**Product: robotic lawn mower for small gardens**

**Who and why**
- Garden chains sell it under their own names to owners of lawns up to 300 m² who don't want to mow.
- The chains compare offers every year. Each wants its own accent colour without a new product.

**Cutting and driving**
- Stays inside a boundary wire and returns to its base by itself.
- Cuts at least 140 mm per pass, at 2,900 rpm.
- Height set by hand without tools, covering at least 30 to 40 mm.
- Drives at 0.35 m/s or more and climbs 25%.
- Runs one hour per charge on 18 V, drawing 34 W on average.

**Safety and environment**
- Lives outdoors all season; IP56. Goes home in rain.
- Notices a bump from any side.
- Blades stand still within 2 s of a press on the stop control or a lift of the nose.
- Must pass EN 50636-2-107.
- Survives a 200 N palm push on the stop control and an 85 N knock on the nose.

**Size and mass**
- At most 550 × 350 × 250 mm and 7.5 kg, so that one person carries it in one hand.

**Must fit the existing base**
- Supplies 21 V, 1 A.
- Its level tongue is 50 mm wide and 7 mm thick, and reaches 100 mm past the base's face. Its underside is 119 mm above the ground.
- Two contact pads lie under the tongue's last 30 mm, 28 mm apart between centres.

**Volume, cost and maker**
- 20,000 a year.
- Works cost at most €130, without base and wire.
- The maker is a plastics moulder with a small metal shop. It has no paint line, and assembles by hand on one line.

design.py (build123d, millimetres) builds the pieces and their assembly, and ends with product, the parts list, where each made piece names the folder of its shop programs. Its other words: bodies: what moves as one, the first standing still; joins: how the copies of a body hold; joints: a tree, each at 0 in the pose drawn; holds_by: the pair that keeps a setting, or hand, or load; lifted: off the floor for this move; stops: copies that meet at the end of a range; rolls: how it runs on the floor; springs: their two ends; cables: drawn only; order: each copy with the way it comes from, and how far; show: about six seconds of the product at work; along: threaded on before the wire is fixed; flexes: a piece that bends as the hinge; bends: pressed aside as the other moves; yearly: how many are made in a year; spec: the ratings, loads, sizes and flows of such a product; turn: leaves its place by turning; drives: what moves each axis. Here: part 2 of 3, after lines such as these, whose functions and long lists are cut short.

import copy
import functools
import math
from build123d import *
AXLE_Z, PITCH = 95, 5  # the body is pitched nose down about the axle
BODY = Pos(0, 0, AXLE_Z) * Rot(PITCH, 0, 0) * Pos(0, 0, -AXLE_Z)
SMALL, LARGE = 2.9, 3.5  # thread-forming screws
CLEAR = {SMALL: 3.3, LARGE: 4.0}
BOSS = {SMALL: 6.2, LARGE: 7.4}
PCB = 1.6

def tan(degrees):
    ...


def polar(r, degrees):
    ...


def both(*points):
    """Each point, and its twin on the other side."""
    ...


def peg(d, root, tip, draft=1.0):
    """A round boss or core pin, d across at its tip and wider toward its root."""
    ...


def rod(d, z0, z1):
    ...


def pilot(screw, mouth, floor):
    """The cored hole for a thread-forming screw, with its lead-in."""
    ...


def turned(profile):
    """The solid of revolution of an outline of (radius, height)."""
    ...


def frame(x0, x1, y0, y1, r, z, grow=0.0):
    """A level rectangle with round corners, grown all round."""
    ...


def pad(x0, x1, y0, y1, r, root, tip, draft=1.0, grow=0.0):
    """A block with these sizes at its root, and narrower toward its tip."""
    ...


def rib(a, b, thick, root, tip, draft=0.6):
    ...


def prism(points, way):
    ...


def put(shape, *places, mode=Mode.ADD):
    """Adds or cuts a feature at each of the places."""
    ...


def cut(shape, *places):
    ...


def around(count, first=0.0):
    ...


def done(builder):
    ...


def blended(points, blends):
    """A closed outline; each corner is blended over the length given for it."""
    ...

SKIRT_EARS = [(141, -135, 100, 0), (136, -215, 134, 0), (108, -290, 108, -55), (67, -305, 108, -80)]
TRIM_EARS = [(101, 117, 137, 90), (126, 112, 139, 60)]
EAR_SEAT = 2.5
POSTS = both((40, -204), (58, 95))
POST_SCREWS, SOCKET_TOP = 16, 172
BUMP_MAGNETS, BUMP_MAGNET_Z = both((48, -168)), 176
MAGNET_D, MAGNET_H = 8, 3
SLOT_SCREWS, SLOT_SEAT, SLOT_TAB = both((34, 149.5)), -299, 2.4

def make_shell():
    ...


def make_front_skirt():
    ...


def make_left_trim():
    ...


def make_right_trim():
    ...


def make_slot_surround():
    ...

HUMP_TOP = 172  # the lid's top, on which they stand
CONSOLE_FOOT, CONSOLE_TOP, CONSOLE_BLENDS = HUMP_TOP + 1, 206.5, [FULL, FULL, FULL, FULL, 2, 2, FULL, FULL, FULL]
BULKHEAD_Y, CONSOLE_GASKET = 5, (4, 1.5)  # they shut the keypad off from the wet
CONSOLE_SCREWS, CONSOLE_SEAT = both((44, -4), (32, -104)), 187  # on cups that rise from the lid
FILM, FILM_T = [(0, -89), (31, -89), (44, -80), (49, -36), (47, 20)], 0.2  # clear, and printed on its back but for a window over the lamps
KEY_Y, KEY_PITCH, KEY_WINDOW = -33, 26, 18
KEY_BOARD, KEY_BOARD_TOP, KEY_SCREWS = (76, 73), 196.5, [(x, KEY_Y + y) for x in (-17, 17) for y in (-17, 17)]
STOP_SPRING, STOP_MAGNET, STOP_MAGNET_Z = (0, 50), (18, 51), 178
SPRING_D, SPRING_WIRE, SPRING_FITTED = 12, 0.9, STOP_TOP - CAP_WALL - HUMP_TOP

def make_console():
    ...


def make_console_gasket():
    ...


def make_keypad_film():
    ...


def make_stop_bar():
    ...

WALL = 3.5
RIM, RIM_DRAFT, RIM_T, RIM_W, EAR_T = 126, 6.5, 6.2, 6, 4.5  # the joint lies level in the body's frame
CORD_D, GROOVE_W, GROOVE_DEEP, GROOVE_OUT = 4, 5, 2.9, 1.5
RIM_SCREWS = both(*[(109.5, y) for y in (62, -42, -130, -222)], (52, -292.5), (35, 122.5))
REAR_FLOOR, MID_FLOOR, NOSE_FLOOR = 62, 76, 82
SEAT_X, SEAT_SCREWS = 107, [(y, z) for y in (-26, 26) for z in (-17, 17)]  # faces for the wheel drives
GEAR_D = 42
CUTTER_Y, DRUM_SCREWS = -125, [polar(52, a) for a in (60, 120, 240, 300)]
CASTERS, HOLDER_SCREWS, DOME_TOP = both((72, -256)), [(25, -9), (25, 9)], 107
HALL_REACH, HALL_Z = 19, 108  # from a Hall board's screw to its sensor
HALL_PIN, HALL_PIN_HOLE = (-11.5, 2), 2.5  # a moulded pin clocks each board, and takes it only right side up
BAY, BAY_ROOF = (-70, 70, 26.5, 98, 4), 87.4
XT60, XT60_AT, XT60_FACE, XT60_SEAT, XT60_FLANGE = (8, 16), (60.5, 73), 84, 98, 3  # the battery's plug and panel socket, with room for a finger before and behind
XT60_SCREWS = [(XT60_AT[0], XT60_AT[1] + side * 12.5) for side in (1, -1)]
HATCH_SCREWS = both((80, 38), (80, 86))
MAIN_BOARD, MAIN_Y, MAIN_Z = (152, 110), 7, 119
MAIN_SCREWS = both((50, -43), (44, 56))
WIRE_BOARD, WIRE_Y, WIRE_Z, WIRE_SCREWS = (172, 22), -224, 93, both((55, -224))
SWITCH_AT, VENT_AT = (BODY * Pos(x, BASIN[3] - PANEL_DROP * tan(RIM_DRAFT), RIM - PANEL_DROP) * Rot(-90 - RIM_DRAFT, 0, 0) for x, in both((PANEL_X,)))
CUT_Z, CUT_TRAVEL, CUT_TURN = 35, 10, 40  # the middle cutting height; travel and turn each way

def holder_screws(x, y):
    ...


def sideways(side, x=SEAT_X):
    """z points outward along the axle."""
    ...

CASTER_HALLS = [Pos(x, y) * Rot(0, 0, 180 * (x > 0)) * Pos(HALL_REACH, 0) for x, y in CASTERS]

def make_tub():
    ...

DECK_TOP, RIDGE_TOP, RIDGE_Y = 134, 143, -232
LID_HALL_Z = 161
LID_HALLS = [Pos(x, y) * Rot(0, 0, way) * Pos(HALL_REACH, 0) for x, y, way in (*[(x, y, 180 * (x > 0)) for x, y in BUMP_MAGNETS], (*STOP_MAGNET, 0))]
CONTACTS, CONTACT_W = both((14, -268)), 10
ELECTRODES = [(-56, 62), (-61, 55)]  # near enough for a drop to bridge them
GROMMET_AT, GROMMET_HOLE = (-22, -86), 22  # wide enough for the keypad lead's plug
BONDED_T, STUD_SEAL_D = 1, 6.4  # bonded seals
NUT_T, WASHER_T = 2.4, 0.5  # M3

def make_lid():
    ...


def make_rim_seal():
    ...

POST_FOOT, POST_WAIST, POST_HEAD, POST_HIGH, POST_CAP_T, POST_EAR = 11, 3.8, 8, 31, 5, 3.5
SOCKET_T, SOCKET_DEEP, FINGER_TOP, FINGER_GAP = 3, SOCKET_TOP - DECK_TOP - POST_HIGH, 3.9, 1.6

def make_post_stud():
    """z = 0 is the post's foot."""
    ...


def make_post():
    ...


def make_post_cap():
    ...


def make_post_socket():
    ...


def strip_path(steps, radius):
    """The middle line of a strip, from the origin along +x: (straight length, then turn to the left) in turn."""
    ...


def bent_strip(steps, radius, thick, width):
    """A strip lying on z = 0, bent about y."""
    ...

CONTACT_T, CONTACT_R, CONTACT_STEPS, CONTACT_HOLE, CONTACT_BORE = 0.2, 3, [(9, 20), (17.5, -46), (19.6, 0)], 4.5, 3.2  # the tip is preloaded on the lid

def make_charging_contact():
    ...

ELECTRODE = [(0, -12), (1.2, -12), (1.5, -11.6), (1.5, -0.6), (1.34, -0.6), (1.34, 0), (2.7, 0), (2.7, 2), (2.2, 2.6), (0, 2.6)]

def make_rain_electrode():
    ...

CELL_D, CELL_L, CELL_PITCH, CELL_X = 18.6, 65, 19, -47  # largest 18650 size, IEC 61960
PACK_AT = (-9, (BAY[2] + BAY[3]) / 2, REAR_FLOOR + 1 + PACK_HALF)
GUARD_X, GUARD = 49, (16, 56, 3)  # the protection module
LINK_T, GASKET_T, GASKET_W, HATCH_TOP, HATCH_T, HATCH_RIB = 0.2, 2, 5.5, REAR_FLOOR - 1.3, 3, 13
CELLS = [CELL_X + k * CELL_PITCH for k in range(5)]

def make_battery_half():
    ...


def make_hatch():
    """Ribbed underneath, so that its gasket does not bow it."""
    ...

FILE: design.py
def make_hatch_gasket():
    with BuildPart() as gasket:
        extrude(Face(frame(*BAY, 0, GASKET_W), [frame(*BAY, 0, 0)]), GASKET_T, dir=(0, 0, 1))
    return gasket.part


PAD_SIZE = (80, 14, 3)


def make_battery_pad():
    with BuildPart() as foam:
        with BuildSketch():
            RectangleRounded(*PAD_SIZE[:2], 4)
        extrude(amount=PAD_SIZE[2])
    return foam.part


# ---- Circuit boards, bare
HALL_BOARD = (-22.5, 9.5, -7, 7)


def board(size, holes, centre=(0, 0), pin=None):
    with BuildPart() as laminate:
        with BuildSketch():
            with Locations(centre):
                RectangleRounded(*size, 2)
            with Locations(*holes):
                Circle(1.6, mode=Mode.SUBTRACT)
            if pin:
                with Locations(pin):
                    Circle(HALL_PIN_HOLE / 2, mode=Mode.SUBTRACT)
        extrude(amount=PCB)
    return laminate.part


MAIN_HOLES = [(x, y - MAIN_Y) for x, y in MAIN_SCREWS]
WIRE_HOLES = [(x, y - WIRE_Y) for x, y in WIRE_SCREWS]
KEY_HOLES = [(x, y - KEY_Y) for x, y in KEY_SCREWS]


def make_main_board():
    return board(MAIN_BOARD, MAIN_HOLES)


def make_wire_board():
    return board(WIRE_BOARD, WIRE_HOLES)


def make_keypad_board():
    return board(KEY_BOARD, KEY_HOLES)


def make_hall_board():
    x0, x1, y0, y1 = HALL_BOARD
    return board((x1 - x0, y1 - y0), [(0, 0)], ((x0 + x1) / 2, 0), HALL_PIN)


# ---- Drive wheels; z points outward from the wheel's inner face
WHEEL_X, WHEEL_W, RIM_R, BARREL_R, TREAD_R = 115, 34, 81, 85.5, 91.5
SPOKES, SPOKE_TURN, LUGS, LUG_TURN, TREAD_W = 5, 87, 20, 16, 32
SHAFT_D, HUB_IN, HUB_OUT, HUB_WEB = 10, 7, 19.5, 3.5
# A sintered hub lies in the wheel's mould. Two flats drive it, and the nut clamps it on the shaft's shoulder
CORE_HEX, CORE_FLANGE, CORE_BORE, CORE_FLATS, CORE_TOP = 14, (19, 2), 8, 6.5, HUB_OUT + 0.2
DISH = [(25, 9), (76, 31)]
SPOKE_CROWN = [(12, 24), (50, 33), (80, 31.6)]
SPOKE_ROOT, SPOKE_TIP, SPOKE_END = 11, 7, 73
LEG_R, LEG_T, LEG_W, LEG_TAPER, BARB, CATCH_Z, COVER_FOOT = 26.4, 2, 9, 3, 0.7, 5.9, 27  # snap legs of the hub cover, ramped both ways so that it can be pried off


def crown(lift, low=0):
    """The round body under the spokes' arched tops."""
    (r0, z0), (r1, z1), (r2, z2) = SPOKE_CROWN
    arc = Edge.make_three_point_arc((r0, 0, z0 + lift), (r1, 0, z1 + lift), (r2, 0, z2 + lift))
    sides = Wire.make_polygon([(r2, 0, z2 + lift), (r2, 0, low), (r0, 0, low), (r0, 0, z0 + lift)], close=False)
    return Solid.revolve(Face(Wire([arc, *sides.edges()])), 360, Axis.Z).rotate(Axis.Z, 180)


def spoke(inset, start, draft=4):
    """One spoke's outline along +x, narrower by an inset."""
    def outline(z):
        g = (30 - z) * tan(draft) - inset
        return blended([Vector(start, -SPOKE_ROOT - g, z), Vector(SPOKE_END + g, -SPOKE_TIP - g, z), Vector(SPOKE_END + g, SPOKE_TIP + g, z), Vector(start, SPOKE_ROOT + g, z)], [0, 5.5 - inset / 2, 5.5 - inset / 2, 0])
    return Solid.make_loft([outline(4), outline(38)], True)


def leg_slots():
    band = turned([(LEG_R - 1, 3), (LEG_R + LEG_T + 0.2, 3), (LEG_R + LEG_T + 0.6, 36), (LEG_R - 1.35, 36)])
    return [(band & pad(20, 32, -LEG_W / 2, LEG_W / 2, 0, COVER_FOOT, 2, LEG_TAPER, 0.4)).moved(turn) for turn in around(SPOKES, 180 / SPOKES)]


def double_d(d, flats, z0, z1):
    return rod(d, z0, z1) & slab(2 * d, flats, z0, z1)


def make_wheel_hub():
    with BuildPart() as hub:
        with BuildSketch(Plane.XY.offset(HUB_IN)):
            Circle(CORE_FLANGE[0] / 2)
        extrude(amount=CORE_FLANGE[1])
        with BuildSketch(Plane.XY.offset(HUB_IN)) as body:
            RegularPolygon(CORE_HEX / 2, 6, major_radius=False)
            fillet(body.vertices(), 1)
        extrude(amount=CORE_TOP - HUB_IN)
        cut(double_d(CORE_BORE, CORE_FLATS, HUB_IN, CORE_TOP))
    return done(hub)


@functools.cache
def make_wheel():
    (r0, z0), (r1, z1) = DISH
    foot, web = HUB_IN + CORE_FLANGE[1], HUB_OUT - HUB_WEB
    with BuildPart() as room:
        put(turned([(10.8, -1), (11.2, web), (14.6, web), (14.9, 22.6), (21.2, 22.6), (21.7, z0 - 3.4), (r0 + 0.8, z0 - 3.4), (r1 - 1, 26.2), (BARREL_R - 4, 26.2), (BARREL_R - 3.4, -1)]))
        put(spoke(3, 18) & crown(-3.2), *around(SPOKES))
        cut(rib((10, 0), (23.5, 0), 2, 24, foot + 0.5), *around(SPOKES, 180 / SPOKES))
    with BuildPart() as wheel:
        put(turned([(0, foot), (13, foot), (13, 0), (BARREL_R, 0), (BARREL_R - 0.5, 29.5), (RIM_R, 29.5), (RIM_R - 0.2, WHEEL_W - 1), (RIM_R - 1, WHEEL_W), (78, WHEEL_W), (77.2, WHEEL_W - 1), (77, z1),
                    (r1, z1), (r0, z0), (r0 - 0.6, 26), (11.7, 26), (11.5, HUB_OUT), (0, HUB_OUT)]))
        put((spoke(0, 18) & crown(0, 5)) - rod(2 * r0 - 4, 0, 40), *around(SPOKES))
        cut(room.part)
        cut(make_wheel_hub() + rod(CORE_BORE + 1, HUB_IN, CORE_TOP))
        cut(leg_slots())
    return wheel.part.solid()


def make_tread():
    mid, edge = TREAD_W / 2, TREAD_W
    lug = lambda end: Solid.make_loft([Wire.make_polygon([(x - less, y - math.copysign(less, y), z) for x, y in ((TREAD_R - 1, -3), (AXLE_Z, -1.4), (AXLE_Z, 1.4), (TREAD_R - 1, 3))]) for z, less in ((mid, 0), (end, 0.25))], True)
    with BuildPart() as tread:
        put(turned([(BARREL_R, 0), (TREAD_R - 0.3, 0), (TREAD_R, mid), (TREAD_R - 0.3, edge), (RIM_R - 0.143, edge), (RIM_R, 29.5), (BARREL_R - 0.5, 29.5)]))
        put(lug(edge), *around(LUGS, LUG_TURN))
        put(lug(0), *around(LUGS, LUG_TURN + 180 / LUGS))
    return done(tread)


def make_hub_cover():
    r = LEG_R + LEG_T
    with BuildPart() as cover:
        put(turned([(0, 34.6), (3, 34.6), (12, 34), (13, 35.4), (16.5, 38), (23.5, 38), (24.8, 37), (r - 0.3, COVER_FOOT), (0, COVER_FOOT)]))
        put((spoke(1.3, 22) & crown(2.2, 5)) - crown(0.1), *around(SPOKES))
        legs = turned([(LEG_R - 1, COVER_FOOT), (LEG_R - 1, 2.5), (r - 0.7, 2.5), (r + 0.2 + BARB, CATCH_Z - 0.6), (r + 0.2 + BARB, CATCH_Z), (r, CATCH_Z + 0.2 + BARB), (r - 0.3, COVER_FOOT)])
        put(legs & pad(20, 32, -LEG_W / 2, LEG_W / 2, 0, COVER_FOOT, 2, LEG_TAPER), *around(SPOKES, 180 / SPOKES))
        cut(turned([(0, 32.4), (3, 32.4), (13, 31.8), (17.2, 35.8), (23, 35.8), (LEG_R - 0.4, COVER_FOOT), (LEG_R, 2), (0, 2)]))
        cut(spoke(-0.2, 20) & crown(0.1, 5) & rod(2 * r + 3, 20, 40), *around(SPOKES))
    return cover.part.solid()


# ---- Wheel drives; z points outward from the gearbox's face
GEAR_PILOT, GEAR_PCD, GEARBOX_L, WHEEL_MOTOR_L = 25, 35, 50, 44
FLANGE_T, BEARING_Z, SEAL_Z = 3.5, 2.2, 9.5
BEARING_D, BEARING_W = 22, 6  # 6900
GEAR_SCREWS = [polar(GEAR_PCD / 2, a) for a in (45, 135, 225, 315)]
SHOULDER_Z, THREAD_Z, SHAFT_END = WHEEL_X + HUB_IN - SEAT_X, WHEEL_X + HUB_OUT - 0.5 - SEAT_X, 38.5


def flange_bore(stock=0.0):
    """The gearbox's register and the bearing's seat, bored in one chucking."""
    register, seat = GEAR_PILOT / 2 + 0.05, BEARING_D / 2 - 0.02
    return [(r - stock, z and z - stock) for r, z in ((register + 0.3, 0), (register, 0.3 + stock), (register, 2.05), (seat + 0.3, 2.05), (seat, 2.35), (seat, BEARING_Z + BEARING_W))]


def make_motor_flange(stock=0.0):
    with BuildPart() as flange:
        put(pad(-32, 32, -26.5, 26.5, 8, 0, FLANGE_T, 2))
        put(turned([(0, 1), (13.85, 1), (13.65, SEAL_Z), (11.8, SEAL_Z + 1.5), (11.7, SEAL_Z + 4), (0, SEAL_Z + 4)]))
        cut(turned([(0, 0), *flange_bore(stock), (7.8, BEARING_Z + BEARING_W - stock), (7.8, SEAL_Z), (8.9, SEAL_Z), (8.9, SEAL_Z + 3.6), (9.3, SEAL_Z + 4), (0, SEAL_Z + 4)]))
        cut(turned([(21.6, 0), (21.7, 1.5), (24.3, 1.5), (24.4, 0)]))
        cut(peg(4.4, 0, FLANGE_T), *GEAR_SCREWS)
        cut(peg(CLEAR[LARGE], 0, FLANGE_T), *SEAT_SCREWS)
    return done(flange)


def make_gearmotor_case():
    r, end = GEAR_D / 2, -GEARBOX_L - WHEEL_MOTOR_L
    with BuildPart() as case:
        put(turned([(SHAFT_D / 2 + 0.1, 2), (GEAR_PILOT / 2, 2), (GEAR_PILOT / 2, 0), (r, 0), (r, -GEARBOX_L), (r - 1, -GEARBOX_L), (r - 1, -GEARBOX_L - 2), (r, -GEARBOX_L - 2), (r, end + 8), (r - 1, end + 8), (r - 1, end + 1), (r - 2, end),
                    (0, end), (0, -14), (SHAFT_D / 2 + 0.1, -14)]))
        cut(rod(4, -9, 0), *GEAR_SCREWS)
    return done(case)


def make_gearmotor_shaft():
    with BuildPart() as shaft:
        put(rod(SHAFT_D, -13.9, SHOULDER_Z))
        put(turned([(0, SHOULDER_Z), (CORE_BORE / 2 - 0.04, SHOULDER_Z), (CORE_BORE / 2 - 0.04, THREAD_Z - 0.6), (CORE_BORE / 2 - 0.6, THREAD_Z), (0, THREAD_Z)]) & slab(SHAFT_D, CORE_FLATS - 0.08, 0, THREAD_Z))
        put(turned([(0, THREAD_Z), (3, THREAD_Z), (3, SHAFT_END - 0.6), (2.4, SHAFT_END), (0, SHAFT_END)]))
    return done(shaft)


# ---- Cutter, at its middle height; z is the height above the ground
LEAD = CUT_TRAVEL / CUT_TURN * 360
CUP_R, CUP_DRAFT, CUP_FLOOR, CUP_TOP, PIN_Z, PIN_D = 35, 0.5, 63, 130, 102, 6
DRUM_FOOT, DRUM_FLANGE, DRUM_TOP, DRUM_IN, DRUM_OUT = MID_FLOOR + WALL, 3.5, 122, 35.4, 39.3  # the bore guides the cup beside its seal, and again in the cap
TRACK_END, TRACK_PLAY = CUT_TURN + 4.8, 3.3
CAP_SCREWS = [(x, y) for x in (-45.5, 45.5) for y in (-26, 26)]
MOTOR_FACE, BLADE_MOTOR_D, BLADE_MOTOR_L = CUP_FLOOR + 3.5, 50, 57
MOTOR_SCREWS = [polar(18, a) for a in (45, 135, 225, 315)]
SHIELD_TOP, SHIELD_T, SHIELD_R, SHIELD_TEETH = 56, 2.5, 90, 36
SHIELD_LOW = CUT_Z - 5  # the teeth reach below blades and screw heads
LUG, LUG_TOP = (SHIELD_R - 6, 112, -6, 6, 4), 48.5  # two grips for setting the height, well outside the blades and behind a closed wall
POINTER_R = 99
CUP_SEAL, CUP_SEAL_BITE = (2 * CUP_R, 78, 5), 0.8  # the lip follows the cup through its draft and its side play
SHIELD_SCREWS = [polar(28, a) for a in (60, 180, 300)]
HUB_FACE, HUB_FLANGE_D, HUB_FLANGE_T, HUB_D, HUB_L, HUB_SPIGOT, HUB_BORE, HUB_SET = 45, 38, 6, 20, 12, (12, 3), 8, 9
DISC_SCREWS = [polar(14, a) for a in (60, 180, 300)]
DISC_R, DISC_LOW, DISC_T, PIVOT_R = 67.5, CUT_Z + 1.2, 3, 57
INSERT_HOLE, INSERT_L, INSERT_FLANGE = 5.6, 7.4, (7.9, 0.8)  # M4 heat-set inserts go in from above, so that no pull on a blade can draw one out
BLADE_L, BLADE_W, BLADE_T, BLADE_HOLES, BLADE_HOLE, BLADE_BEVEL = 35, 18, 0.6, 10, 5.7, 25
DETENT_T, DETENT_R, DETENT_W, DETENT_STEPS = 0.7, 2.8, 8, [(23, 60), (4.6, -120), (4.6, 60), (23, 0)]
DETENT_FREE = 8  # the nose is bent so many degrees further than it sits, which presses it into its groove
DETENT_Z = DRUM_TOP - 0.2 - DETENT_W / 2


def track(lift, end):
    """The room above one helical track, for the cup's pin that stands on +x at the middle height."""
    def section(angle):
        z, lean = PIN_Z + lift + LEAD * angle / 360, angle / end * tan(1)
        rise = lambda top: (top - PIN_Z - LEAD * angle / 360) * lean
        return Wire.make_polygon([(31, rise(z), z), (44, rise(z), z), (44, rise(128), 128), (31, rise(128), 128)]).rotate(Axis.Z, angle)
    return Solid.make_loft([section(end * k / 6) for k in range(-6, 7)])


def make_drum():
    top, lean = DRUM_FOOT + DRUM_FLANGE, (DRUM_TOP - DRUM_FOOT) * tan(0.7)
    seat, shoulder = CUP_SEAL[1] / 2 - 0.1, DRUM_FOOT + CUP_SEAL[2]
    with BuildPart() as drum:
        put(turned([(seat + 0.5, DRUM_FOOT), (41.6, DRUM_FOOT), (41.7, DRUM_FOOT + 1.5), (44.3, DRUM_FOOT + 1.5), (44.4, DRUM_FOOT), (57.5, DRUM_FOOT), (57.4, top), (42.2, top), (42, shoulder + 2.7), (DRUM_OUT, shoulder + 2.7),
                    (DRUM_OUT - lean, DRUM_TOP), (DRUM_IN + lean, DRUM_TOP), (DRUM_IN, shoulder), (seat, shoulder), (seat + 0.04, DRUM_FOOT + 0.6)]))
        cut(track(-TRACK_PLAY, TRACK_END), *around(3, 60))
        cut(pad(30, 44, -6, 6, 0, DRUM_TOP, DETENT_Z - DETENT_W / 2 - 0.1, 1))
        put(peg(8, top - 1, DRUM_TOP, 0.7), *CAP_SCREWS)
        cut(peg(3.6, DRUM_FOOT, DRUM_TOP - 14, 0.6), *CAP_SCREWS)
        cut(pilot(LARGE, DRUM_TOP, DRUM_TOP - 11.5), *CAP_SCREWS)
        cut(peg(CLEAR[LARGE], DRUM_FOOT, top), *DRUM_SCREWS)
    return drum.part.solid()


def make_drum_cap():
    with BuildPart() as cap:
        put(turned([(DRUM_IN + 0.1, DRUM_TOP + 1), (39.3, DRUM_TOP + 1), (38.8, 88), (DRUM_IN + 0.6, 88)]))
        cut(rod(100, 80, 127) - [track(TRACK_PLAY + 0.2, TRACK_END - 0.7).moved(p) for p in around(3, 60)])
        put(peg(84, DRUM_TOP, DRUM_TOP + WALL, 2))
        put(pad(-51, 51, -31.5, 31.5, 6, DRUM_TOP, DRUM_TOP + WALL, 2))
        cut(peg(2 * DRUM_IN, DRUM_TOP + WALL, DRUM_TOP, 2))
        cut(rod(CLEAR[LARGE], DRUM_TOP, DRUM_TOP + WALL), *CAP_SCREWS)
    return cap.part.solid()


def make_motor_cup():
    r = lambda z: CUP_R + 0.2 - abs(z - PIN_Z) * tan(CUP_DRAFT)
    with BuildPart() as cup:
        put(turned([(0, CUP_FLOOR - 5), (10.8, CUP_FLOOR - 5), (11, CUP_FLOOR), (r(CUP_FLOOR) - 1.5, CUP_FLOOR), (r(CUP_FLOOR + 2.5), CUP_FLOOR + 2.5), (r(PIN_Z), PIN_Z), (r(CUP_TOP), CUP_TOP), (32.1, CUP_TOP),
                    (31.3, MOTOR_FACE), (0, MOTOR_FACE)]))
        put(rod(PIN_D, CUP_R - 1.5, DRUM_OUT - 0.5).moved(Pos(0, 0, PIN_Z) * Rot(0, 90, 0)), *around(3, 60))
        put(peg(BOSS[SMALL], CUP_FLOOR + 1, SHIELD_TOP), *SHIELD_SCREWS)
        cut(peg(7.2, CUP_TOP, PIN_Z + 1, 0.6).moved(Pos(37.6, 0)), *[Rot(0, 0, a) for a in (-CUT_TURN, 0, CUT_TURN)])
        cut(turned([(0, CUP_FLOOR - 5), (8.3, CUP_FLOOR - 5), (7.9, CUP_FLOOR - 4.6), (7.9, CUP_FLOOR), (5, CUP_FLOOR), (5, MOTOR_FACE - 1.6), (11.05, MOTOR_FACE - 1.6), (11.05, MOTOR_FACE - 0.3), (11.35, MOTOR_FACE), (0, MOTOR_FACE)]))
        cut(peg(4.4, MOTOR_FACE, CUP_FLOOR), *MOTOR_SCREWS)
        cut(pilot(SMALL, SHIELD_TOP, SHIELD_TOP + 8.5), *SHIELD_SCREWS)
    return done(cup)


def make_detent_spring():
    with BuildPart() as spring:
        put(bent_strip(DETENT_STEPS, DETENT_R, DETENT_T, DETENT_W))
    return done(spring)


def shield_gaps():
    gap = prism([(SHIELD_R - 8, y, z) for y, z in ((-3.9, SHIELD_LOW - 6), (3.9, SHIELD_LOW - 6), (2.4, 43), (-2.4, 43))], (14, 0, 0))
    pitch = 360 / SHIELD_TEETH
    return [gap.moved(Rot(0, 0, turn)) for k in range(SHIELD_TEETH) for turn in [pitch * (k + 0.5)] if 2 * pitch < turn % 180 < 180 - 2 * pitch]


def make_blade_shield():
    low = SHIELD_TOP - SHIELD_T
    with BuildPart() as shield:
        put(turned([(20, 48), (20.2, SHIELD_TOP), (38, SHIELD_TOP), (SHIELD_R - 5, 49), (SHIELD_R - 1, 46), (SHIELD_R, SHIELD_LOW), (22, SHIELD_LOW), (22, 48)]))
        put(pad(*LUG, SHIELD_LOW, LUG_TOP, 2), *around(2))
        put(rib((0, SHIELD_R - 2), (0, POINTER_R), 2.6, SHIELD_LOW, 45, 1))
        cut(turned([(21, SHIELD_LOW), (SHIELD_R - 2.4, SHIELD_LOW), (SHIELD_R - 3.3, 44.6), (SHIELD_R - 6, 46.6), (37.8, low), (22.2, low), (22, 48), (21, 48)]))
        cut(pad(SHIELD_R - SHIELD_T, *LUG[1:], SHIELD_LOW, LUG_TOP - SHIELD_T, 2, -SHIELD_T), *around(2))
        cut(shield_gaps())
        cut(rod(CLEAR[SMALL], low, SHIELD_TOP), *SHIELD_SCREWS)
    return done(shield)


def make_blade_hub():
    """z = 0 is the face that carries the disc."""
    with BuildPart() as hub:
        with BuildSketch(Plane.XZ):
            Polygon((HUB_BORE / 2, -HUB_SPIGOT[1]), (HUB_SPIGOT[0] / 2, -HUB_SPIGOT[1]), (HUB_SPIGOT[0] / 2, 0), (HUB_FLANGE_D / 2, 0), (HUB_FLANGE_D / 2, HUB_FLANGE_T), (HUB_D / 2, HUB_FLANGE_T), (HUB_D / 2, HUB_L), (HUB_BORE / 2, HUB_L), align=None)
        revolve()
        ends = hub.faces().filter_by(Plane.XY).sort_by(Axis.Z)
        chamfer([ends[0].outer_wire().edge(), *ends[-1].edges()], 0.5)
        cut(rod(4, 0, HUB_FLANGE_T), *DISC_SCREWS)
        cut(rod(4, 0, HUB_D), Pos(0, 0, HUB_SET) * Rot(0, 90, 0))
    return done(hub)


def make_blade_disc():
    top, pivots = DISC_LOW + DISC_T, [polar(PIVOT_R, a) for a in (0, 120, 240)]
    with BuildPart() as disc:
        put(turned([(6.05, HUB_FACE - DISC_T), (23, HUB_FACE - DISC_T), (42, DISC_LOW), (DISC_R, DISC_LOW), (DISC_R - 0.2, top + 2), (DISC_R - 2.2, top + 2), (DISC_R - 2.4, top), (42.5, top), (23.5, HUB_FACE), (6.4, HUB_FACE), (6.05, HUB_FACE - 0.4)]))
        put(peg(2 * INSERT_HOLE, top - 1, DISC_LOW + INSERT_L), *pivots)
        put(rib((30, 0), (DISC_R - 1.6, 0), 2, top - 0.5, top + 1.8, 2) - turned([(0, 30), (0, HUB_FACE - 1), (23, HUB_FACE - 1), (42, DISC_LOW + 1), (42, 30)]), *around(6, 30))
        cut(rod(INSERT_HOLE, DISC_LOW, DISC_LOW + INSERT_L), *pivots)
        cut(rod(4.4, HUB_FACE - DISC_T, HUB_FACE), *DISC_SCREWS)
    return done(disc)


def make_blade():
    """Reversible, with two holes and two edges."""
    land = BLADE_T / tan(BLADE_BEVEL)
    with BuildPart() as blade:
        with BuildSketch(Plane.YZ):
            Polygon((-BLADE_W / 2, 0), (BLADE_W / 2, 0), (BLADE_W / 2 - land, BLADE_T), (land - BLADE_W / 2, BLADE_T), align=None)
        extrude(amount=BLADE_L / 2, both=True)
        with GridLocations(BLADE_HOLES, 0, 2, 1):
            Hole(BLADE_HOLE / 2)
    return blade.part


BLADE_SCREW_HEAD, BLADE_SCREW_SHOULDER, BLADE_SCREW_L, BLADE_SCREW_KEY, BLADE_SCREW_RELIEF = (9.5, 2.6), (5.5, 1.25), 6, (3, 1.8), (3, 1.2)


def make_blade_screw():
    """z = 0 is the end of the shoulder."""
    (head, high), (neck, long), (key, deep), (waist, free) = BLADE_SCREW_HEAD, BLADE_SCREW_SHOULDER, BLADE_SCREW_KEY, BLADE_SCREW_RELIEF
    with BuildPart() as screw:
        put(turned([(0, -BLADE_SCREW_L), (1.5, -BLADE_SCREW_L), (2, 0.5 - BLADE_SCREW_L), (2, -free), (waist / 2, -free), (waist / 2, 0), (neck / 2, 0), (neck / 2, long), (head / 2, long), (head / 2, long + high - 0.8), (head / 2 - 1.2, long + high), (0, long + high)]))
        with BuildSketch(Plane.XY.offset(long + high)):
            RegularPolygon(key / 2, 6, major_radius=False)
        extrude(amount=-deep, mode=Mode.SUBTRACT)
    return done(screw)


def make_blade_motor_case():
    r = BLADE_MOTOR_D / 2
    with BuildPart() as case:
        put(turned([(4.1, -1.5), (11, -1.5), (11, 0), (r, 0), (r, 8), (r - 0.6, 8), (r - 0.6, BLADE_MOTOR_L - 10), (r, BLADE_MOTOR_L - 10), (r, BLADE_MOTOR_L - 2), (r - 2, BLADE_MOTOR_L), (0, BLADE_MOTOR_L), (0, BLADE_MOTOR_L - 4),
                    (4.1, BLADE_MOTOR_L - 4), (4.1, BLADE_MOTOR_L - 12), (13.5, BLADE_MOTOR_L - 12), (13.5, 10), (4.1, 10)]))
        cut(rod(4, 0, 8), *MOTOR_SCREWS)
    return done(case)


def make_blade_motor_rotor():
    end = HUB_FACE - HUB_SPIGOT[1] - MOTOR_FACE
    with BuildPart() as rotor:
        put(turned([(0, end), (3.5, end), (3.99, end + 0.5), (3.99, 11), (13, 11), (13, BLADE_MOTOR_L - 13), (3.99, BLADE_MOTOR_L - 13), (3.99, BLADE_MOTOR_L - 4.1), (0, BLADE_MOTOR_L - 4.1)]))
        cut(Solid.make_box(5, 10, 4.6, Plane((3.5, -5, HUB_FACE + HUB_SET - MOTOR_FACE - 2.3))))  # a short flat, so that the hub cannot slide off
    return done(rotor)


# ---- Casters; z is the height above the ground, and the stem stands on the z axis
ROLLER_R, ROLLER_W, TRAIL, CASTER_AXLE_D, CASTER_DROP = 32.5, 30, 20, 6, 5
FORK_TOP, FORK_IN, FORK_OUT, FORK_BOSS = 71.5, 15.4, 19.8, 73.5
STEM_D, STEM_LOW, STEM_TOP, HOLDER_TOP, HOLDER_T = 7.85, 64, 103, 92, 3  # the stem drops by its own weight, also after pressing has closed the bushes
BUSH_D, BUSH_L = 10, 6  # in a reamed H7 seat
STEM_CLIP, STEM_GROOVE, CLIP_GROOVE = HOLDER_TOP + 1 + CASTER_DROP, 0.95, 0.75  # grooves for DIN 6799 clips
AXLE_HEAD, AXLE_CLIP, AXLE_L = (10, 2), 2 * FORK_OUT + 0.2, 2 * FORK_OUT + 3.4


def make_caster_holder(stock=0.0):
    low, seat, mouth = FORK_BOSS + 1, BUSH_D / 2 - stock, BUSH_D / 2 + 0.3
    with BuildPart() as holder:
        put(pad(-12, HOLDER_SCREWS[0][0] + 5, -14, 14, 6, NOSE_FLOOR, NOSE_FLOOR - HOLDER_T, 2))
        put([peg(15.8, NOSE_FLOOR, HOLDER_TOP), peg(15.8, NOSE_FLOOR, low)])
        cut(turned([(0, low), (mouth, low), (seat, low + mouth - seat), (seat - stock / 2, HOLDER_TOP - mouth + seat - stock / 2), (mouth, HOLDER_TOP), (0, HOLDER_TOP)]))
        cut(rod(CLEAR[LARGE], NOSE_FLOOR - HOLDER_T, NOSE_FLOOR), *HOLDER_SCREWS)
    return done(holder)


def make_caster_fork():
    with BuildPart() as fork:
        with BuildSketch(Plane.YZ):
            Polygon((-12, FORK_TOP), (-11.8, 60), (-7, 60), (TRAIL - 6.5, ROLLER_R - 6.5), (TRAIL - 3, ROLLER_R - 8.5), (TRAIL + 7.5, ROLLER_R - 8.5), (TRAIL + 8.5, FORK_TOP), align=None)
        extrude(amount=FORK_OUT + 1, both=True)
        put(pad(-FORK_OUT, FORK_OUT, -12.6, 40, 5, FORK_TOP, 20, 0.6), mode=Mode.INTERSECT)
        cut(pad(-FORK_IN, FORK_IN, -9, 45, 2, FORK_TOP - 3.5, 20, -0.6))
        put([peg(14.4, FORK_TOP, STEM_LOW - 0.5), peg(14.4, FORK_TOP, FORK_BOSS)])
        cut([make_caster_stem(), rod(STEM_D - 1, STEM_LOW - 0.5, STEM_LOW)])
        cut(rod(CASTER_AXLE_D + 0.1, -25, 25), Pos(0, TRAIL, ROLLER_R) * Rot(0, 90, 0))
    return done(fork)


def make_caster_roller():
    w, r = ROLLER_W / 2, CASTER_AXLE_D / 2 + 0.15
    with BuildPart() as roller:
        with BuildSketch(Plane.XZ):
            with BuildLine():
                Polyline((ROLLER_R - 1.8, w - 1.5), (ROLLER_R - 3.9, w - 1.5), (ROLLER_R - 4.2, 1.5), (6.6, 1.5), (6.3, w), (r + 0.15, w), (r, 0))
                mirror(about=Plane.XZ)
                ThreePointArc((ROLLER_R - 1.8, w - 1.5), (ROLLER_R, 0), (ROLLER_R - 1.8, 1.5 - w))
            make_face()
        revolve()
        for tip in (w - 3, 3 - w):
            put(rib((5.5, 0), (ROLLER_R - 3, 0), 2, 0, tip), *around(6, 30))
    return done(roller)


def make_caster_stem():
    r = STEM_D / 2  # knurled inside the fork, and drawn plain
    with BuildPart() as stem:
        put(turned([(0, STEM_LOW), (r - 0.5, STEM_LOW), (r, STEM_LOW + 0.5), (r, STEM_CLIP), (3.5, STEM_CLIP), (3.5, STEM_CLIP + STEM_GROOVE), (r, STEM_CLIP + STEM_GROOVE), (r, STEM_TOP - 0.4), (r - 0.4, STEM_TOP), (2.55, STEM_TOP), (2.55, STEM_TOP - 2), (0, STEM_TOP - 2)]))
    return done(stem)


def make_caster_axle():
    """z = 0 is the underside of the head."""
    r, (head, high) = CASTER_AXLE_D / 2 - 0.03, AXLE_HEAD
    with BuildPart() as axle:
        put(turned([(0, -AXLE_L), (r - 0.5, -AXLE_L), (r, 0.5 - AXLE_L), (r, -AXLE_CLIP - CLIP_GROOVE), (2.5, -AXLE_CLIP - CLIP_GROOVE), (2.5, -AXLE_CLIP), (r, -AXLE_CLIP), (r, 0), (head / 2, 0), (head / 2, high - 0.5), (head / 2 - 0.5, high), (0, high)]))
    return done(axle)


# ---- Standard and bought parts
def tapping(d, length, head, high):
    return turned([(0, -length), (0.1 * d, -length), (d / 2, 0.8 * d - length), (d / 2, 0), (head / 2, 0), (head / 2, 0.55 * high), (0.34 * head, high), (0, high)])


def hexagon(flats, z0, z1):
    return prism([(*polar(flats / math.sqrt(3), a), z0) for a in range(0, 360, 60)], (0, 0, z1 - z0))


def cap_screw(d, length, head, key):
    return turned([(0, -length), (d / 2 - 0.4, -length), (d / 2, 0.5 - length), (d / 2, 0), (head / 2, 0), (head / 2, d), (0, d)]) - hexagon(key, 0.45 * d, d)


def button_screw(d, length, head, high, key):
    return turned([(0, -length), (d / 2 - 0.35, -length), (d / 2, 0.35 - length), (d / 2, 0), (head / 2, 0), (head / 2, 0.25), (0.42 * head, 0.55 * high), (0.22 * head, high), (0, high)]) - hexagon(key, 0.35 * high, high)


def ring(bore, outside, z0, z1):
    return rod(outside, z0, z1) - rod(bore, z0, z1)


def o_ring(bore, cord):
    return Solid.make_torus((bore + cord) / 2, cord / 2)


def lip_seal(bore, outside, wide, bite=0.2):
    r, big = bore / 2, outside / 2
    return turned([(big, 0), (big, wide), (r + 0.8, wide), (r - bite, 1.2), (r + 0.9, 0.6), (r + 1.8, wide - 1.2), (big - 1.2, wide - 1.2), (big - 1.2, 0)])


def e_clip(groove, outside, thick):
    return ring(groove, outside, 0, thick) - prism([(0, 0.42 * groove, 0), (outside, 0.5 * groove, 0), (outside, -0.5 * groove, 0), (0, -0.42 * groove, 0)], (0, 0, 1))


def slab(length, width, z0, z1):
    return Solid.make_box(length, width, z1 - z0, Plane((-length / 2, -width / 2, z0)))


def make_cell():
    r = CELL_D / 2
    return turned([(0, 0), (r - 0.4, 0), (r, 0.5), (r, CELL_L - 1.7), (r - 0.4, CELL_L - 1.2), (3.3, CELL_L - 1.2), (3.3, CELL_L), (0, CELL_L)])


def make_main_switch():
    """The panel's outer face is z = 0."""
    return turned([(0, -19), (5, -19), (5, -12), (6, -12), (6, 0), (8.5, 0), (8.5, 2), (5, 2.5), (4.5, 5), (2, 5.5), (0, 5.5)]) + [slab(0.6, 2.8, -24, -19).moved(Pos(x, 0)) for x in (-2.5, 2.5)]


def make_vent():
    return turned([(2.5, -10), (6, -10), (6, 0), (8.5, 0), (8.5, 4), (7, 5.5), (0, 5.5), (0, 3), (2.5, 3)])


def make_blade_insert():
    """Its knurl, 6.3 across, melts into the disc and is left off."""
    flange, thick = INSERT_FLANGE
    return ring(4, INSERT_HOLE + 0.04, 0, INSERT_L) + ring(4, flange, INSERT_L, INSERT_L + thick)


def make_grommet():
    """Slit on one side, to go round the finished lead."""
    r = GROMMET_HOLE / 2
    return turned([(2, -WALL - 2), (r - 0.6, -WALL - 2), (r + 0.7, -WALL - 0.5), (r + 0.7, -WALL), (r, -WALL), (r, 0), (r + 1.5, 0), (r + 1.5, 1.5), (2, 1.5)])


def make_ring_terminal():
    return (rod(6, 0, 0.6) + slab(8, 3, 0, 0.6).moved(Pos(5, 0)) + slab(4, 3, 0, 2.4).moved(Pos(8, 0))) - rod(3.2, 0, 1)


def make_battery_socket():
    seat = XT60_SEAT - XT60_FACE
    holes = [rod(3.2, 0, 20).moved(Pos(0, y - XT60_AT[1])) for x, y in XT60_SCREWS]
    return slab(*XT60, 0, seat) + slab(15.6, 34, seat, seat + XT60_FLANGE) - slab(XT60[0] - 1.64, XT60[1] - 1.64, 0, 7.7) - holes


def make_battery_plug():
    return slab(*XT60, -8, 0) + slab(XT60[0] - 1.6, XT60[1] - 1.6, 0, 7.5)


def make_bush():
    return turned([(4, 0), (7.5, 0), (7.5, 1), (BUSH_D / 2 + 0.03, 1), (BUSH_D / 2 + 0.03, BUSH_L), (4, BUSH_L)])


def make_stop_spring():
    return ring(SPRING_D - 2 * SPRING_WIRE, SPRING_D, 0, SPRING_FITTED)  # the room that the coil takes as fitted


# ---- Where the leads plug in, on each board
MAIN_PLUGS = {"battery": (65, 42), "switch": (67, 14), "charge": (68, -22), "left motor": (30, -46), "blade motor": (0, -46), "right motor": (-30, -46),
              "wire": (-69, -39), "keypad": (-69, -20), "right bump": (-69, -4), "left bump": (-69, 8), "stop": (-69, 20), "rain": (-69, 43)}
WIRE_PLUGS = {"main": (-24, 4.7), "left caster": (40, -4.7), "right caster": (-40, -4.7)}
KEY_PLUG, HALL_LEAD, HALL_PITCH = (-22, -30.2), (6.8, 0), 3.6

FLIP = Rot(180, 0, 0)
CUTTER = Pos(0, CUTTER_Y)
SIDES = [sideways(side) for side in (1, -1)]
WHEELS = [sideways(side, WHEEL_X) * Rot(0, 0, 90 - side * (SPOKE_TURN - 90)) for side in (1, -1)]
SHAFTS = [wheel * Pos(0, 0, SEAT_X - WHEEL_X) for wheel in WHEELS]
BLADES = [CUTTER * turn * Pos(PIVOT_R, 0) for turn in around(3)]
AXLES = [Pos(x, y + TRAIL, ROLLER_R) * Rot(0, 90, 0) for x, y in CASTERS]
BATTERY = Pos(*PACK_AT)
HALLS = [*[BODY * Pos(0, 0, LID_HALL_Z - PCB) * place for place in LID_HALLS], *[Pos(0, 0, HALL_Z) * place for place in CASTER_HALLS]]
# Under the lid each stud has a washer and a wave washer, which keeps its seal pressed as the plastic creeps; the current passes only between nuts
STUDS = [*[BODY * Pos(x, y, DECK_TOP - WALL) * Rot(0, 0, 90) * FLIP for x, y in CONTACTS], *[BODY * Pos(x, y, HUMP_TOP - WALL) * Rot(0, 0, -60) * FLIP for x, y in ELECTRODES]]
TERMINALS = [stud * Pos(0, 0, 2 * WASHER_T + NUT_T) for stud in STUDS]
EARS = [p for x, y, z, way in SKIRT_EARS + TRIM_EARS for p in both((x, y, z - EAR_SEAT))]
POST_HOLES = [(x + dx, y) for x, y in POSTS for dx in (-POST_SCREWS, POST_SCREWS)]
LINK_Y = CELL_L / 2 + LINK_T / 2

if __name__ == "__main__":
    small, large = tapping(SMALL, 9.5, 5.5, 2.4), tapping(LARGE, 13, 6.6, 2.9)
    m4, magnet, bonded = cap_screw(4, 10, 7, 3), rod(MAGNET_D, 0, MAGNET_H), ring(4, 7, 0, BONDED_T)
    wheel, tread, cover, flange = make_wheel(), make_tread(), make_hub_cover(), make_motor_flange()
    gear_case, gear_shaft, hall, half, cell = make_gearmotor_case(), make_gearmotor_shaft(), make_hall_board(), make_battery_half(), make_cell()
    holder, fork, roller, stem, axle, bush = make_caster_holder(), make_caster_fork(), make_caster_roller(), make_caster_stem(), make_caster_axle(), make_bush()
    post, post_cap, socket, contact, electrode = make_post(), make_post_cap(), make_post_socket(), make_charging_contact(), make_rain_electrode()
    blade, blade_screw, terminal, insert = make_blade(), make_blade_screw(), make_ring_terminal(), make_blade_insert()
    wheel_hub, stud, nut, washer = make_wheel_hub(), make_post_stud(), hexagon(5.5, 0, NUT_T) - rod(3, 0, 3), ring(3.2, 7, 0, WASHER_T)
    assembly = Compound(children=[
        Location() * make_tub(),  # Tub-1
        BODY * make_lid(),  # Lid-1

        BODY * Pos(0, 0, RIM - GROOVE_DEEP + CORD_D / 2) * make_rim_seal(),  # Rim seal-1
        *[BODY * Pos(x, y, RIM - EAR_T) * FLIP * large for x, y in RIM_SCREWS],  # Lid screw
        SWITCH_AT * make_main_switch(),  # Main switch-1
        VENT_AT * make_vent(),  # Vent-1
        *[place * Pos(0, 0, -WALL - 3) * (hexagon(15, 0, 3) - rod(12, 0, 3)) for place in (SWITCH_AT, VENT_AT)],  # Panel nut
        # wheel drives, left then right
        *[side * flange for side in SIDES],  # Motor flange
        *[side * gear_case for side in SIDES],  # Wheel gearmotor
        *[place * gear_shaft for place in SHAFTS],  # Wheel shaft
        *[side * Pos(0, 0, BEARING_Z) * ring(14.3, BEARING_D, 0, BEARING_W) for side in SIDES],  # Wheel bearing outer ring
        *[side * Pos(0, 0, BEARING_Z) * ring(SHAFT_D, 13.8, 0, BEARING_W) for side in SIDES],  # Wheel bearing inner ring
        *[side * Pos(0, 0, SEAL_Z) * lip_seal(10, 18, 4) for side in SIDES],  # Wheel shaft seal
        *[side * Pos(0, 0, 0.75) * o_ring(44, 2) for side in SIDES],  # Flange O-ring
        *[side * Pos(x, y, FLANGE_T) * bonded for side in SIDES for x, y in GEAR_SCREWS],  # Gearbox screw seal
        *[side * Pos(x, y, FLANGE_T + BONDED_T) * m4 for side in SIDES for x, y in GEAR_SCREWS],  # Gearbox screw, thread lock
        *[side * Pos(x, y, FLANGE_T) * large for side in SIDES for x, y in SEAT_SCREWS],  # Flange screw
        *[place * wheel_hub for place in WHEELS],  # Wheel hub
        *[place * wheel for place in WHEELS],  # Wheel
        *[place * tread for place in WHEELS],  # Tread
        *[place * Pos(0, 0, CORE_TOP) * ring(6.4, 18, 0, 1.6) for place in WHEELS],  # Wheel washer
        *[place * Pos(0, 0, CORE_TOP + 1.6) * (hexagon(10, 0, 5.2) + rod(9.4, 5.2, 7) - rod(6, 0, 7)) for place in WHEELS],  # Wheel locknut
        *[place * cover for place in WHEELS],  # Hub cover
        # cutter and its height setting
        CUTTER * make_drum(),  # Drum-1
        CUTTER * make_drum_cap(),  # Drum cap-1
        CUTTER * make_motor_cup(),  # Motor cup-1
        CUTTER * Pos(CAP_SCREWS[-1][0] - 4.1, -(strip_path(DETENT_STEPS, DETENT_R + DETENT_T / 2) @ 1).X / 2, DETENT_Z) * Rot(0, -90, 0) * Rot(0, 0, 90) * make_detent_spring(),  # Detent spring-1
        CUTTER * Pos(0, 0, DRUM_FOOT) * lip_seal(*CUP_SEAL, CUP_SEAL_BITE),  # Cup seal-1
        CUTTER * Pos(0, 0, DRUM_FOOT + 0.75) * o_ring(84, 2),  # Drum O-ring-1
        *[CUTTER * Pos(x, y, DRUM_TOP + WALL) * large for x, y in CAP_SCREWS],  # Drum cap screw
        *[CUTTER * Pos(x, y, DRUM_FOOT + DRUM_FLANGE) * large for x, y in DRUM_SCREWS],  # Drum screw
        CUTTER * Pos(0, 0, MOTOR_FACE) * make_blade_motor_case(),  # Blade motor stator-1
        CUTTER * Pos(0, 0, MOTOR_FACE) * make_blade_motor_rotor(),  # Blade motor rotor-1
        CUTTER * Pos(0, 0, CUP_FLOOR) * FLIP * lip_seal(8, 16, 5),  # Blade shaft seal-1
        *[CUTTER * Pos(x, y, CUP_FLOOR) * FLIP * bonded for x, y in MOTOR_SCREWS],  # Motor screw seal
        *[CUTTER * Pos(x, y, CUP_FLOOR - BONDED_T) * FLIP * m4 for x, y in MOTOR_SCREWS],  # Blade motor screw, thread lock
        CUTTER * Pos(0, 0, HUB_FACE) * make_blade_hub(),  # Blade hub-1
        CUTTER * Pos(9.5, 0, HUB_FACE + HUB_SET) * Rot(0, 90, 0) * (rod(4, -6, 0) - hexagon(2, -2.5, 0)),  # Hub set screw, thread lock-1
        CUTTER * make_blade_shield(),  # Blade shield-1
        *[CUTTER * Pos(x, y, SHIELD_TOP - SHIELD_T) * FLIP * small for x, y in SHIELD_SCREWS],  # Shield screw
        CUTTER * make_blade_disc(),  # Blade disc-1
        *[CUTTER * Pos(x, y, HUB_FACE - DISC_T) * FLIP * m4 for x, y in DISC_SCREWS],  # Disc screw, thread lock
        *[place * Pos(0, 0, DISC_LOW) * insert for place in BLADES],  # Blade insert
        *[place * Pos(BLADE_HOLES / 2, 0, CUT_Z) * blade for place in BLADES],  # Blade
        *[place * Pos(0, 0, DISC_LOW) * FLIP * blade_screw for place in BLADES],  # Blade screw, thread lock
        # casters, left then right
        *[Pos(x, y) * Rot(0, 0, 180 * (x > 0)) * holder for x, y in CASTERS],  # Caster holder
        *[Pos(*at) * place * bush for at in CASTERS for place in (Pos(0, 0, FORK_BOSS), Pos(0, 0, HOLDER_TOP + 1) * FLIP)],  # Caster bush
        *[Pos(*at) * stem for at in CASTERS],  # Caster stem
        *[Pos(*at) * fork for at in CASTERS],  # Caster fork
        *[place * roller for place in AXLES],  # Caster roller
        *[place * Pos(0, 0, FORK_OUT - 0.35) * axle for place in AXLES],  # Caster axle
        *[place * Pos(0, 0, FORK_OUT - 0.35 - AXLE_CLIP - 0.72) * e_clip(5, 11, 0.7) for place in AXLES],  # Axle clip
        *[Pos(x, y, STEM_CLIP + 0.02) * e_clip(7, 14, 0.9) for x, y in CASTERS],  # Stem clip
        *[Pos(x, y, STEM_TOP - 2) * rod(5, 0, 2) for x, y in CASTERS],  # Caster magnet
        *[Pos(x, y, NOSE_FLOOR - HOLDER_T) * FLIP * large for at in CASTERS for x, y in holder_screws(*at)],  # Caster screw
        # boards
        Pos(0, MAIN_Y, MAIN_Z) * make_main_board(),  # Main board-1
        Pos(0, WIRE_Y, WIRE_Z) * make_wire_board(),  # Wire sensor board-1
        BODY * Pos(0, KEY_Y, KEY_BOARD_TOP - PCB) * make_keypad_board(),  # Keypad board-1
        *[place * hall for place in HALLS],  # Hall board
        *[Pos(x, y, z + PCB) * small for z, holes in ((MAIN_Z, MAIN_SCREWS), (WIRE_Z, WIRE_SCREWS)) for x, y in holes],  # Board screw
        *[place * (FLIP if k < len(LID_HALLS) else Pos(0, 0, PCB)) * small for k, place in enumerate(HALLS)],  # Hall board screw
        *[BODY * Pos(x, y, KEY_BOARD_TOP - PCB) * FLIP * small for x, y in KEY_SCREWS],  # Keypad screw
        # battery
        *[BATTERY * turn * half for turn in (Location(), FLIP)],  # Battery half
        *[BATTERY * Pos(x, 0) * Rot(90 if k % 2 else -90, 0, 0) * Pos(0, 0, -CELL_L / 2) * cell for k, x in enumerate(CELLS)],  # Cell
        *[BATTERY * Pos(x + CELL_PITCH / 2, -LINK_Y if k % 2 else LINK_Y) * slab(CELL_PITCH + 6, LINK_T, -3, 3) for k, x in enumerate(CELLS[:-1])],  # Cell link
        *[BATTERY * Pos(x, y) * slab(12, LINK_T, -3, 3) for x, y in ((CELLS[0] - 3, -LINK_Y), (CELLS[-1] + 3, LINK_Y))],  # Cell tab
        BATTERY * Pos(GUARD_X, 0) * slab(*GUARD[:2], -GUARD[2] / 2, GUARD[2] / 2),  # Battery protection-1
        Pos(*XT60_AT, XT60_FACE) * make_battery_socket(),  # Battery socket-1
        *[Pos(x, y, XT60_SEAT + XT60_FLANGE) * small for x, y in XT60_SCREWS],  # Battery socket screw
        Pos(*XT60_AT, XT60_FACE) * make_battery_plug(),  # Battery plug-1
        Pos(*PACK_AT[:2], BAY_ROOF - PAD_SIZE[2]) * make_battery_pad(),  # Battery pad-1
        Pos(0, 0, HATCH_TOP) * make_hatch_gasket(),  # Hatch gasket-1
        Location() * make_hatch(),  # Battery hatch-1
        *[Pos(x, y, HATCH_TOP - HATCH_T) * FLIP * large for x, y in HATCH_SCREWS],  # Hatch screw
        # on the lid
        *[BODY * Pos(x, y - CONTACT_HOLE, DECK_TOP + NUT_T) * Rot(0, 0, 90) * contact for x, y in CONTACTS],  # Charging contact
        *[BODY * Pos(x, y, top - BONDED_T) * ring(3, STUD_SEAL_D, 0, BONDED_T) for top, studs in ((DECK_TOP, CONTACTS), (HUMP_TOP, ELECTRODES)) for x, y in studs],  # Stud seal
        *[BODY * Pos(x, y, DECK_TOP + NUT_T + CONTACT_T) * button_screw(3, 16, 5.7, 1.65, 2) for x, y in CONTACTS],  # Contact screw
        *[BODY * Pos(x, y, DECK_TOP) * nut for x, y in CONTACTS],  # Contact nut
        *[BODY * Pos(x, y, HUMP_TOP) * electrode for x, y in ELECTRODES],  # Rain electrode
        *[place * terminal for place in TERMINALS],  # Ring terminal
        *[place * washer for place in STUDS],  # Stud washer
        *[place * Pos(0, 0, WASHER_T) * washer for place in STUDS],  # Wave washer
        *[place * Pos(0, 0, z) * nut for z in (-NUT_T, 0.6) for place in TERMINALS],  # Terminal nut
        BODY * Pos(*GROMMET_AT, HUMP_TOP) * make_grommet(),  # Grommet-1
        BODY * Pos(0, 0, CONSOLE_FOOT - CONSOLE_GASKET[1]) * make_console_gasket(),  # Console gasket-1
        BODY * make_console(),  # Console-1
        BODY * Pos(0, 0, CONSOLE_TOP - FILM_T) * make_keypad_film(),  # Keypad film-1
        *[BODY * Pos(x, y, CONSOLE_SEAT - WALL) * FLIP * large for x, y in CONSOLE_SCREWS],  # Console screw
        BODY * make_stop_bar(),  # Stop button-1
        BODY * Pos(*STOP_SPRING, HUMP_TOP) * make_stop_spring(),  # Stop spring-1
        BODY * Pos(*STOP_MAGNET, STOP_MAGNET_Z) * magnet,  # Stop magnet-1
        *[BODY * Pos(x, y, DECK_TOP) * post for x, y in POSTS],  # Shell post
        *[BODY * Pos(x, y, DECK_TOP) * stud for x, y in POSTS],  # Post stud
        *[BODY * Pos(x, y, DECK_TOP) * post_cap for x, y in POSTS],  # Post cap
        *[BODY * Pos(x, y, DECK_TOP + POST_EAR) * small for x, y in POST_HOLES],  # Post cap screw
        # floating shell
        BODY * make_shell(),  # Shell-1
        BODY * make_front_skirt(),  # Front skirt-1
        BODY * make_left_trim(),  # Left rear trim-1
        BODY * make_right_trim(),  # Right rear trim-1
        *[BODY * Pos(*at) * FLIP * large for at in EARS],  # Skirt screw
        BODY * make_slot_surround(),  # Slot surround-1
        *[BODY * Pos(x, SLOT_SEAT + SLOT_TAB + 0.1, z) * Rot(-90, 0, 0) * small for x, z in SLOT_SCREWS],  # Slot screw
        *[BODY * Pos(x, y, SOCKET_TOP) * socket for x, y in POSTS],  # Post socket
        *[BODY * Pos(x, y, SOCKET_TOP - SOCKET_T) * FLIP * small for x, y in POST_HOLES],  # Socket screw
        *[BODY * Pos(x, y, BUMP_MAGNET_Z) * magnet for x, y in BUMP_MAGNETS],  # Shell magnet
    ])


def at(place, *point):
    return [round(v, 3) for v in (place * Pos(*point)).position]


def copies(name, *numbers):
    """Copies by their numbers; one number n means the first n."""
    return [f"{name}-{k}" for k in (range(1, numbers[0] + 1) if len(numbers) == 1 else range(numbers[0], numbers[1] + 1))]


def step(names, way=None, travel=30, **more):
    return {"put": [names] if isinstance(names, str) else names, **({"from": list(way), "travel": travel} if way else {}), **more}


def made(folder, material, finish, **more):
    return {"folder": folder, "material": material, "finish": finish, **more}


def tapped(d, pitch, start, end, male=False):
    return {"male": male, "d": d, "pitch": pitch, "from": list(start), "to": list(end)}


def lead(d, finish, *corners, start="chassis"):
    """A cable from corner to corner, bent round each; its first point lies on the body named."""
    spots = [Vector(*p) for p in corners]
    ways = [(b - a).normalized() for a, b in zip(spots, spots[1:])]
    backs = [0, *(3.6 * d * tan(a.get_angle(b) / 2) for a, b in zip(ways, ways[1:])), 0]
    through = []
    for k, way in enumerate(ways):
        run, need = (spots[k + 1] - spots[k]).length, backs[k] + backs[k + 1]
        ends = [backs[k], run - backs[k + 1]] if run > need + 2 else [run * backs[k] / need]
        through += [["chassis" if through or i else start, at(Location(), *(spots[k] + way * s)), at(Location(), *way)] for i, s in enumerate(ends)]
    return {"d": d, "finish": finish, "through": through}


def plug(name, height, side=0):
    """The last two corners of a cable that drops into a socket of the main board."""
    x, y = MAIN_PLUGS[name]
    return (x, MAIN_Y + y + side, height), (x, MAIN_Y + y + side, MAIN_Z + PCB + 2)


def wire_plug(name, out, side=0):
    x, y = WIRE_PLUGS[name]
    return (x + side, WIRE_Y + y + math.copysign(out, y), WIRE_Z + PCB + 2.6)


def hall_lead(n, out, core):
    """Where a core of a Hall board's lead is soldered in, and its first corner."""
    return [at(HALLS[n], HALL_LEAD[0], -core * HALL_PITCH, z) for z in (PCB / 2, out + 1.1 * core)]


def pack(*point):
    return at(BATTERY, *point)


def lid(*point):
    return at(BODY, *point)


ABOVE, BELOW = (0, 0, 1), (0, 0, -1)
LID_UP, LID_DOWN = (0, -math.sin(math.radians(PITCH)), math.cos(math.radians(PITCH))), (0, math.sin(math.radians(PITCH)), -math.cos(math.radians(PITCH)))
AHEAD, ASTERN = (0, -LID_UP[2], LID_UP[1]), (0, LID_UP[2], -LID_UP[1])
TAILWARD = at(Rot(PITCH - 90 - RIM_DRAFT, 0, 0), 0, 0, 1)
HANDS = [(1, "left", 1), (2, "right", -1)]
GREY, BLUE, BLACK = "#47484b plastic", "#2a5193 plastic", "#1d1d1f plastic"
GEARMOTOR, BLADE_MOTOR = "brushless planetary gear motor 42 mm, 18 V 15 W, 100:1, 2 N m, with Hall encoder", "brushless motor 50 x 57, 18 V 60 W, 2900 rpm, with Hall encoder"
RED_WIRE, BLACK_WIRE, GREY_WIRE = "red rubber", "black rubber", "grey rubber"
RUBBER = {"material": "rubber NBR", "finish": "black rubber"}


def drive_steps(n, hand, side):
    out, inward_ = (side, 0, 0), (-side, 0, 0)
    four = lambda name: copies(name, 4 * n - 3, 4 * n)
    return [{"group": f"{hand} drive", "steps": [step(f"Motor flange-{n}"), step([f"Wheel bearing outer ring-{n}", f"Wheel bearing inner ring-{n}"], inward_), step([f"Wheel gearmotor-{n}", f"Wheel shaft-{n}"], inward_, 60),
                                               step(f"Wheel shaft seal-{n}", out, 45), step(four("Gearbox screw seal"), out), step(four("Gearbox screw, thread lock"), out), step(f"Flange O-ring-{n}", inward_, 105)]},
            step(f"@{hand} drive", out, 125), step(four("Flange screw"), out)]


def caster_steps(n, hand, side):
    # The stem is not pushed in: it lies in the fork's mould
    return [{"group": f"{hand} caster", "steps": [step(f"Caster fork-{n}"), step(f"Caster stem-{n}", ABOVE), step(f"Caster magnet-{n}", ABOVE), step(f"Caster roller-{n}", BELOW, 60), step(f"Caster axle-{n}", (1, 0, 0), 50),
                                                step(f"Axle clip-{n}", ABOVE, 12),
                                                {"group": f"{hand} holder", "steps": [step(f"Caster holder-{n}"), step(f"Caster bush-{2 * n - 1}", BELOW), step(f"Caster bush-{2 * n}", ABOVE)]},
                                                step(f"@{hand} holder", ABOVE, 35), step(f"Stem clip-{n}", (-1, 0, 0), 15)]},
            step(f"@{hand} caster", BELOW, 45), step(copies("Caster screw", 2 * n - 1, 2 * n), BELOW, 14)]


def wheel_steps(n, hand, side):
    # Wheel and tread are not pushed on: each is moulded over the one before
    out = (side, 0, 0)
    return [{"group": f"{hand} wheel", "steps": [step(f"Wheel hub-{n}"), step(f"Wheel-{n}", out, 40), step(f"Tread-{n}", out, 40)]}, step(f"@{hand} wheel", out, 45),
            step(f"Wheel washer-{n}", out), step(f"Wheel locknut-{n}", out), step(f"Hub cover-{n}", out, 40)]


product = {
    "name": "Robotic lawn mower",
    "yearly": 20000,
    "pieces": {
        "Shell": made("shell", "ASA", GREY),
        "Front skirt": made("front_skirt", "ASA", BLUE),
        "Left rear trim": made("left_trim", "ASA", BLUE),
        "Right rear trim": made("right_trim", "ASA", BLUE),
        "Slot surround": made("slot_surround", "ASA", "#3a3b3d plastic"),
        "Console": made("console", "ASA", GREY),
        "Console gasket": made("console_gasket", "foam", "dark grey foam"),  # this and the other foam pieces are closed-cell EPDM
        "Keypad film": made("keypad_film", "PET", "#2b2c2e plastic", flexible=True),
        "Stop button": made("stop_bar", "ASA", "#d22b30 plastic"),
        "Stop spring": made("stop_spring", "stainless steel 304", "stainless steel"),
        "Wheel": made("wheel", "PP-GF30", "#c4c5c7 plastic"),
        "Wheel hub": made("wheel_hub", "sintered stainless steel", "stainless steel"),
        "Tread": made("tread", "TPE", "black rubber"),
        "Hub cover": made("hub_cover", "ASA", BLUE),
        "Tub": made("tub", "PP-GF30", BLACK),
        "Lid": made("lid", "PP-GF30", BLACK),
        "Motor flange": made("motor_flange", "PA6-GF30", BLACK),
        "Drum": made("drum", "PP-GF30", BLACK),
        "Drum cap": made("drum_cap", "PP-GF30", BLACK),
        "Motor cup": made("motor_cup", "PA6-GF30", BLACK),
        "Detent spring": made("detent_spring", "stainless spring steel 301", "stainless steel", flexible=True),
        "Blade shield": made("blade_shield", "PP", BLACK),
        "Blade hub": made("blade_hub", "aluminium 6061-T6", "aluminium", threads=[*[tapped(4, 0.7, (x, y, 0), (x, y, HUB_FLANGE_T)) for x, y in DISC_SCREWS], tapped(4, 0.7, (HUB_D / 2, 0, HUB_SET), (HUB_BORE / 2, 0, HUB_SET))]),
        "Blade disc": made("blade_disc", "PA6-GF30", BLACK),
        "Blade": made("blade", "stainless steel 420", "stainless steel"),
        "Blade screw, thread lock": made("blade_screw", "stainless steel 304", "stainless steel", threads=[tapped(4, 0.7, (0, 0, -BLADE_SCREW_RELIEF[1]), (0, 0, -BLADE_SCREW_L), True)]),
        "Caster holder": made("caster_holder", "PA6-GF30", BLACK),
        "Caster fork": made("caster_fork", "PA6-GF30", BLACK),
        "Caster roller": made("caster_roller", "PP", BLACK),
        "Caster stem": made("caster_stem", "stainless steel 304", "stainless steel"),
        "Caster axle": made("caster_axle", "stainless steel 304", "stainless steel"),
        "Shell post": made("post", "rubber EPDM", "black rubber"),
        "Post stud": made("post_stud", "stainless steel 304", "stainless steel"),
        "Post cap": made("post_cap", "PA6-GF30", BLACK),
        "Post socket": made("post_socket", "acetal (POM)", BLACK),
        "Battery half": made("battery_half", "PC-ABS V0", BLACK),
        "Battery pad": made("battery_pad", "foam", "dark grey foam"),
        "Battery hatch": made("hatch", "PP-GF30", BLACK),
        "Hatch gasket": made("hatch_gasket", "foam", "dark grey foam"),
        "Charging contact": made("charging_contact", "phosphor bronze", "nickel", flexible=True),
        "Rain electrode": made("rain_electrode", "stainless steel 304", "stainless steel", threads=[tapped(3, 0.5, (0, 0, -1), (0, 0, ELECTRODE[0][1]), True)]),
        "Main board": made("main_board", "FR4", "green"),
        "Wire sensor board": made("wire_board", "FR4", "green"),
        "Keypad board": made("keypad_board", "FR4", "green"),
        "Hall board": made("hall_board", "FR4", "green"),
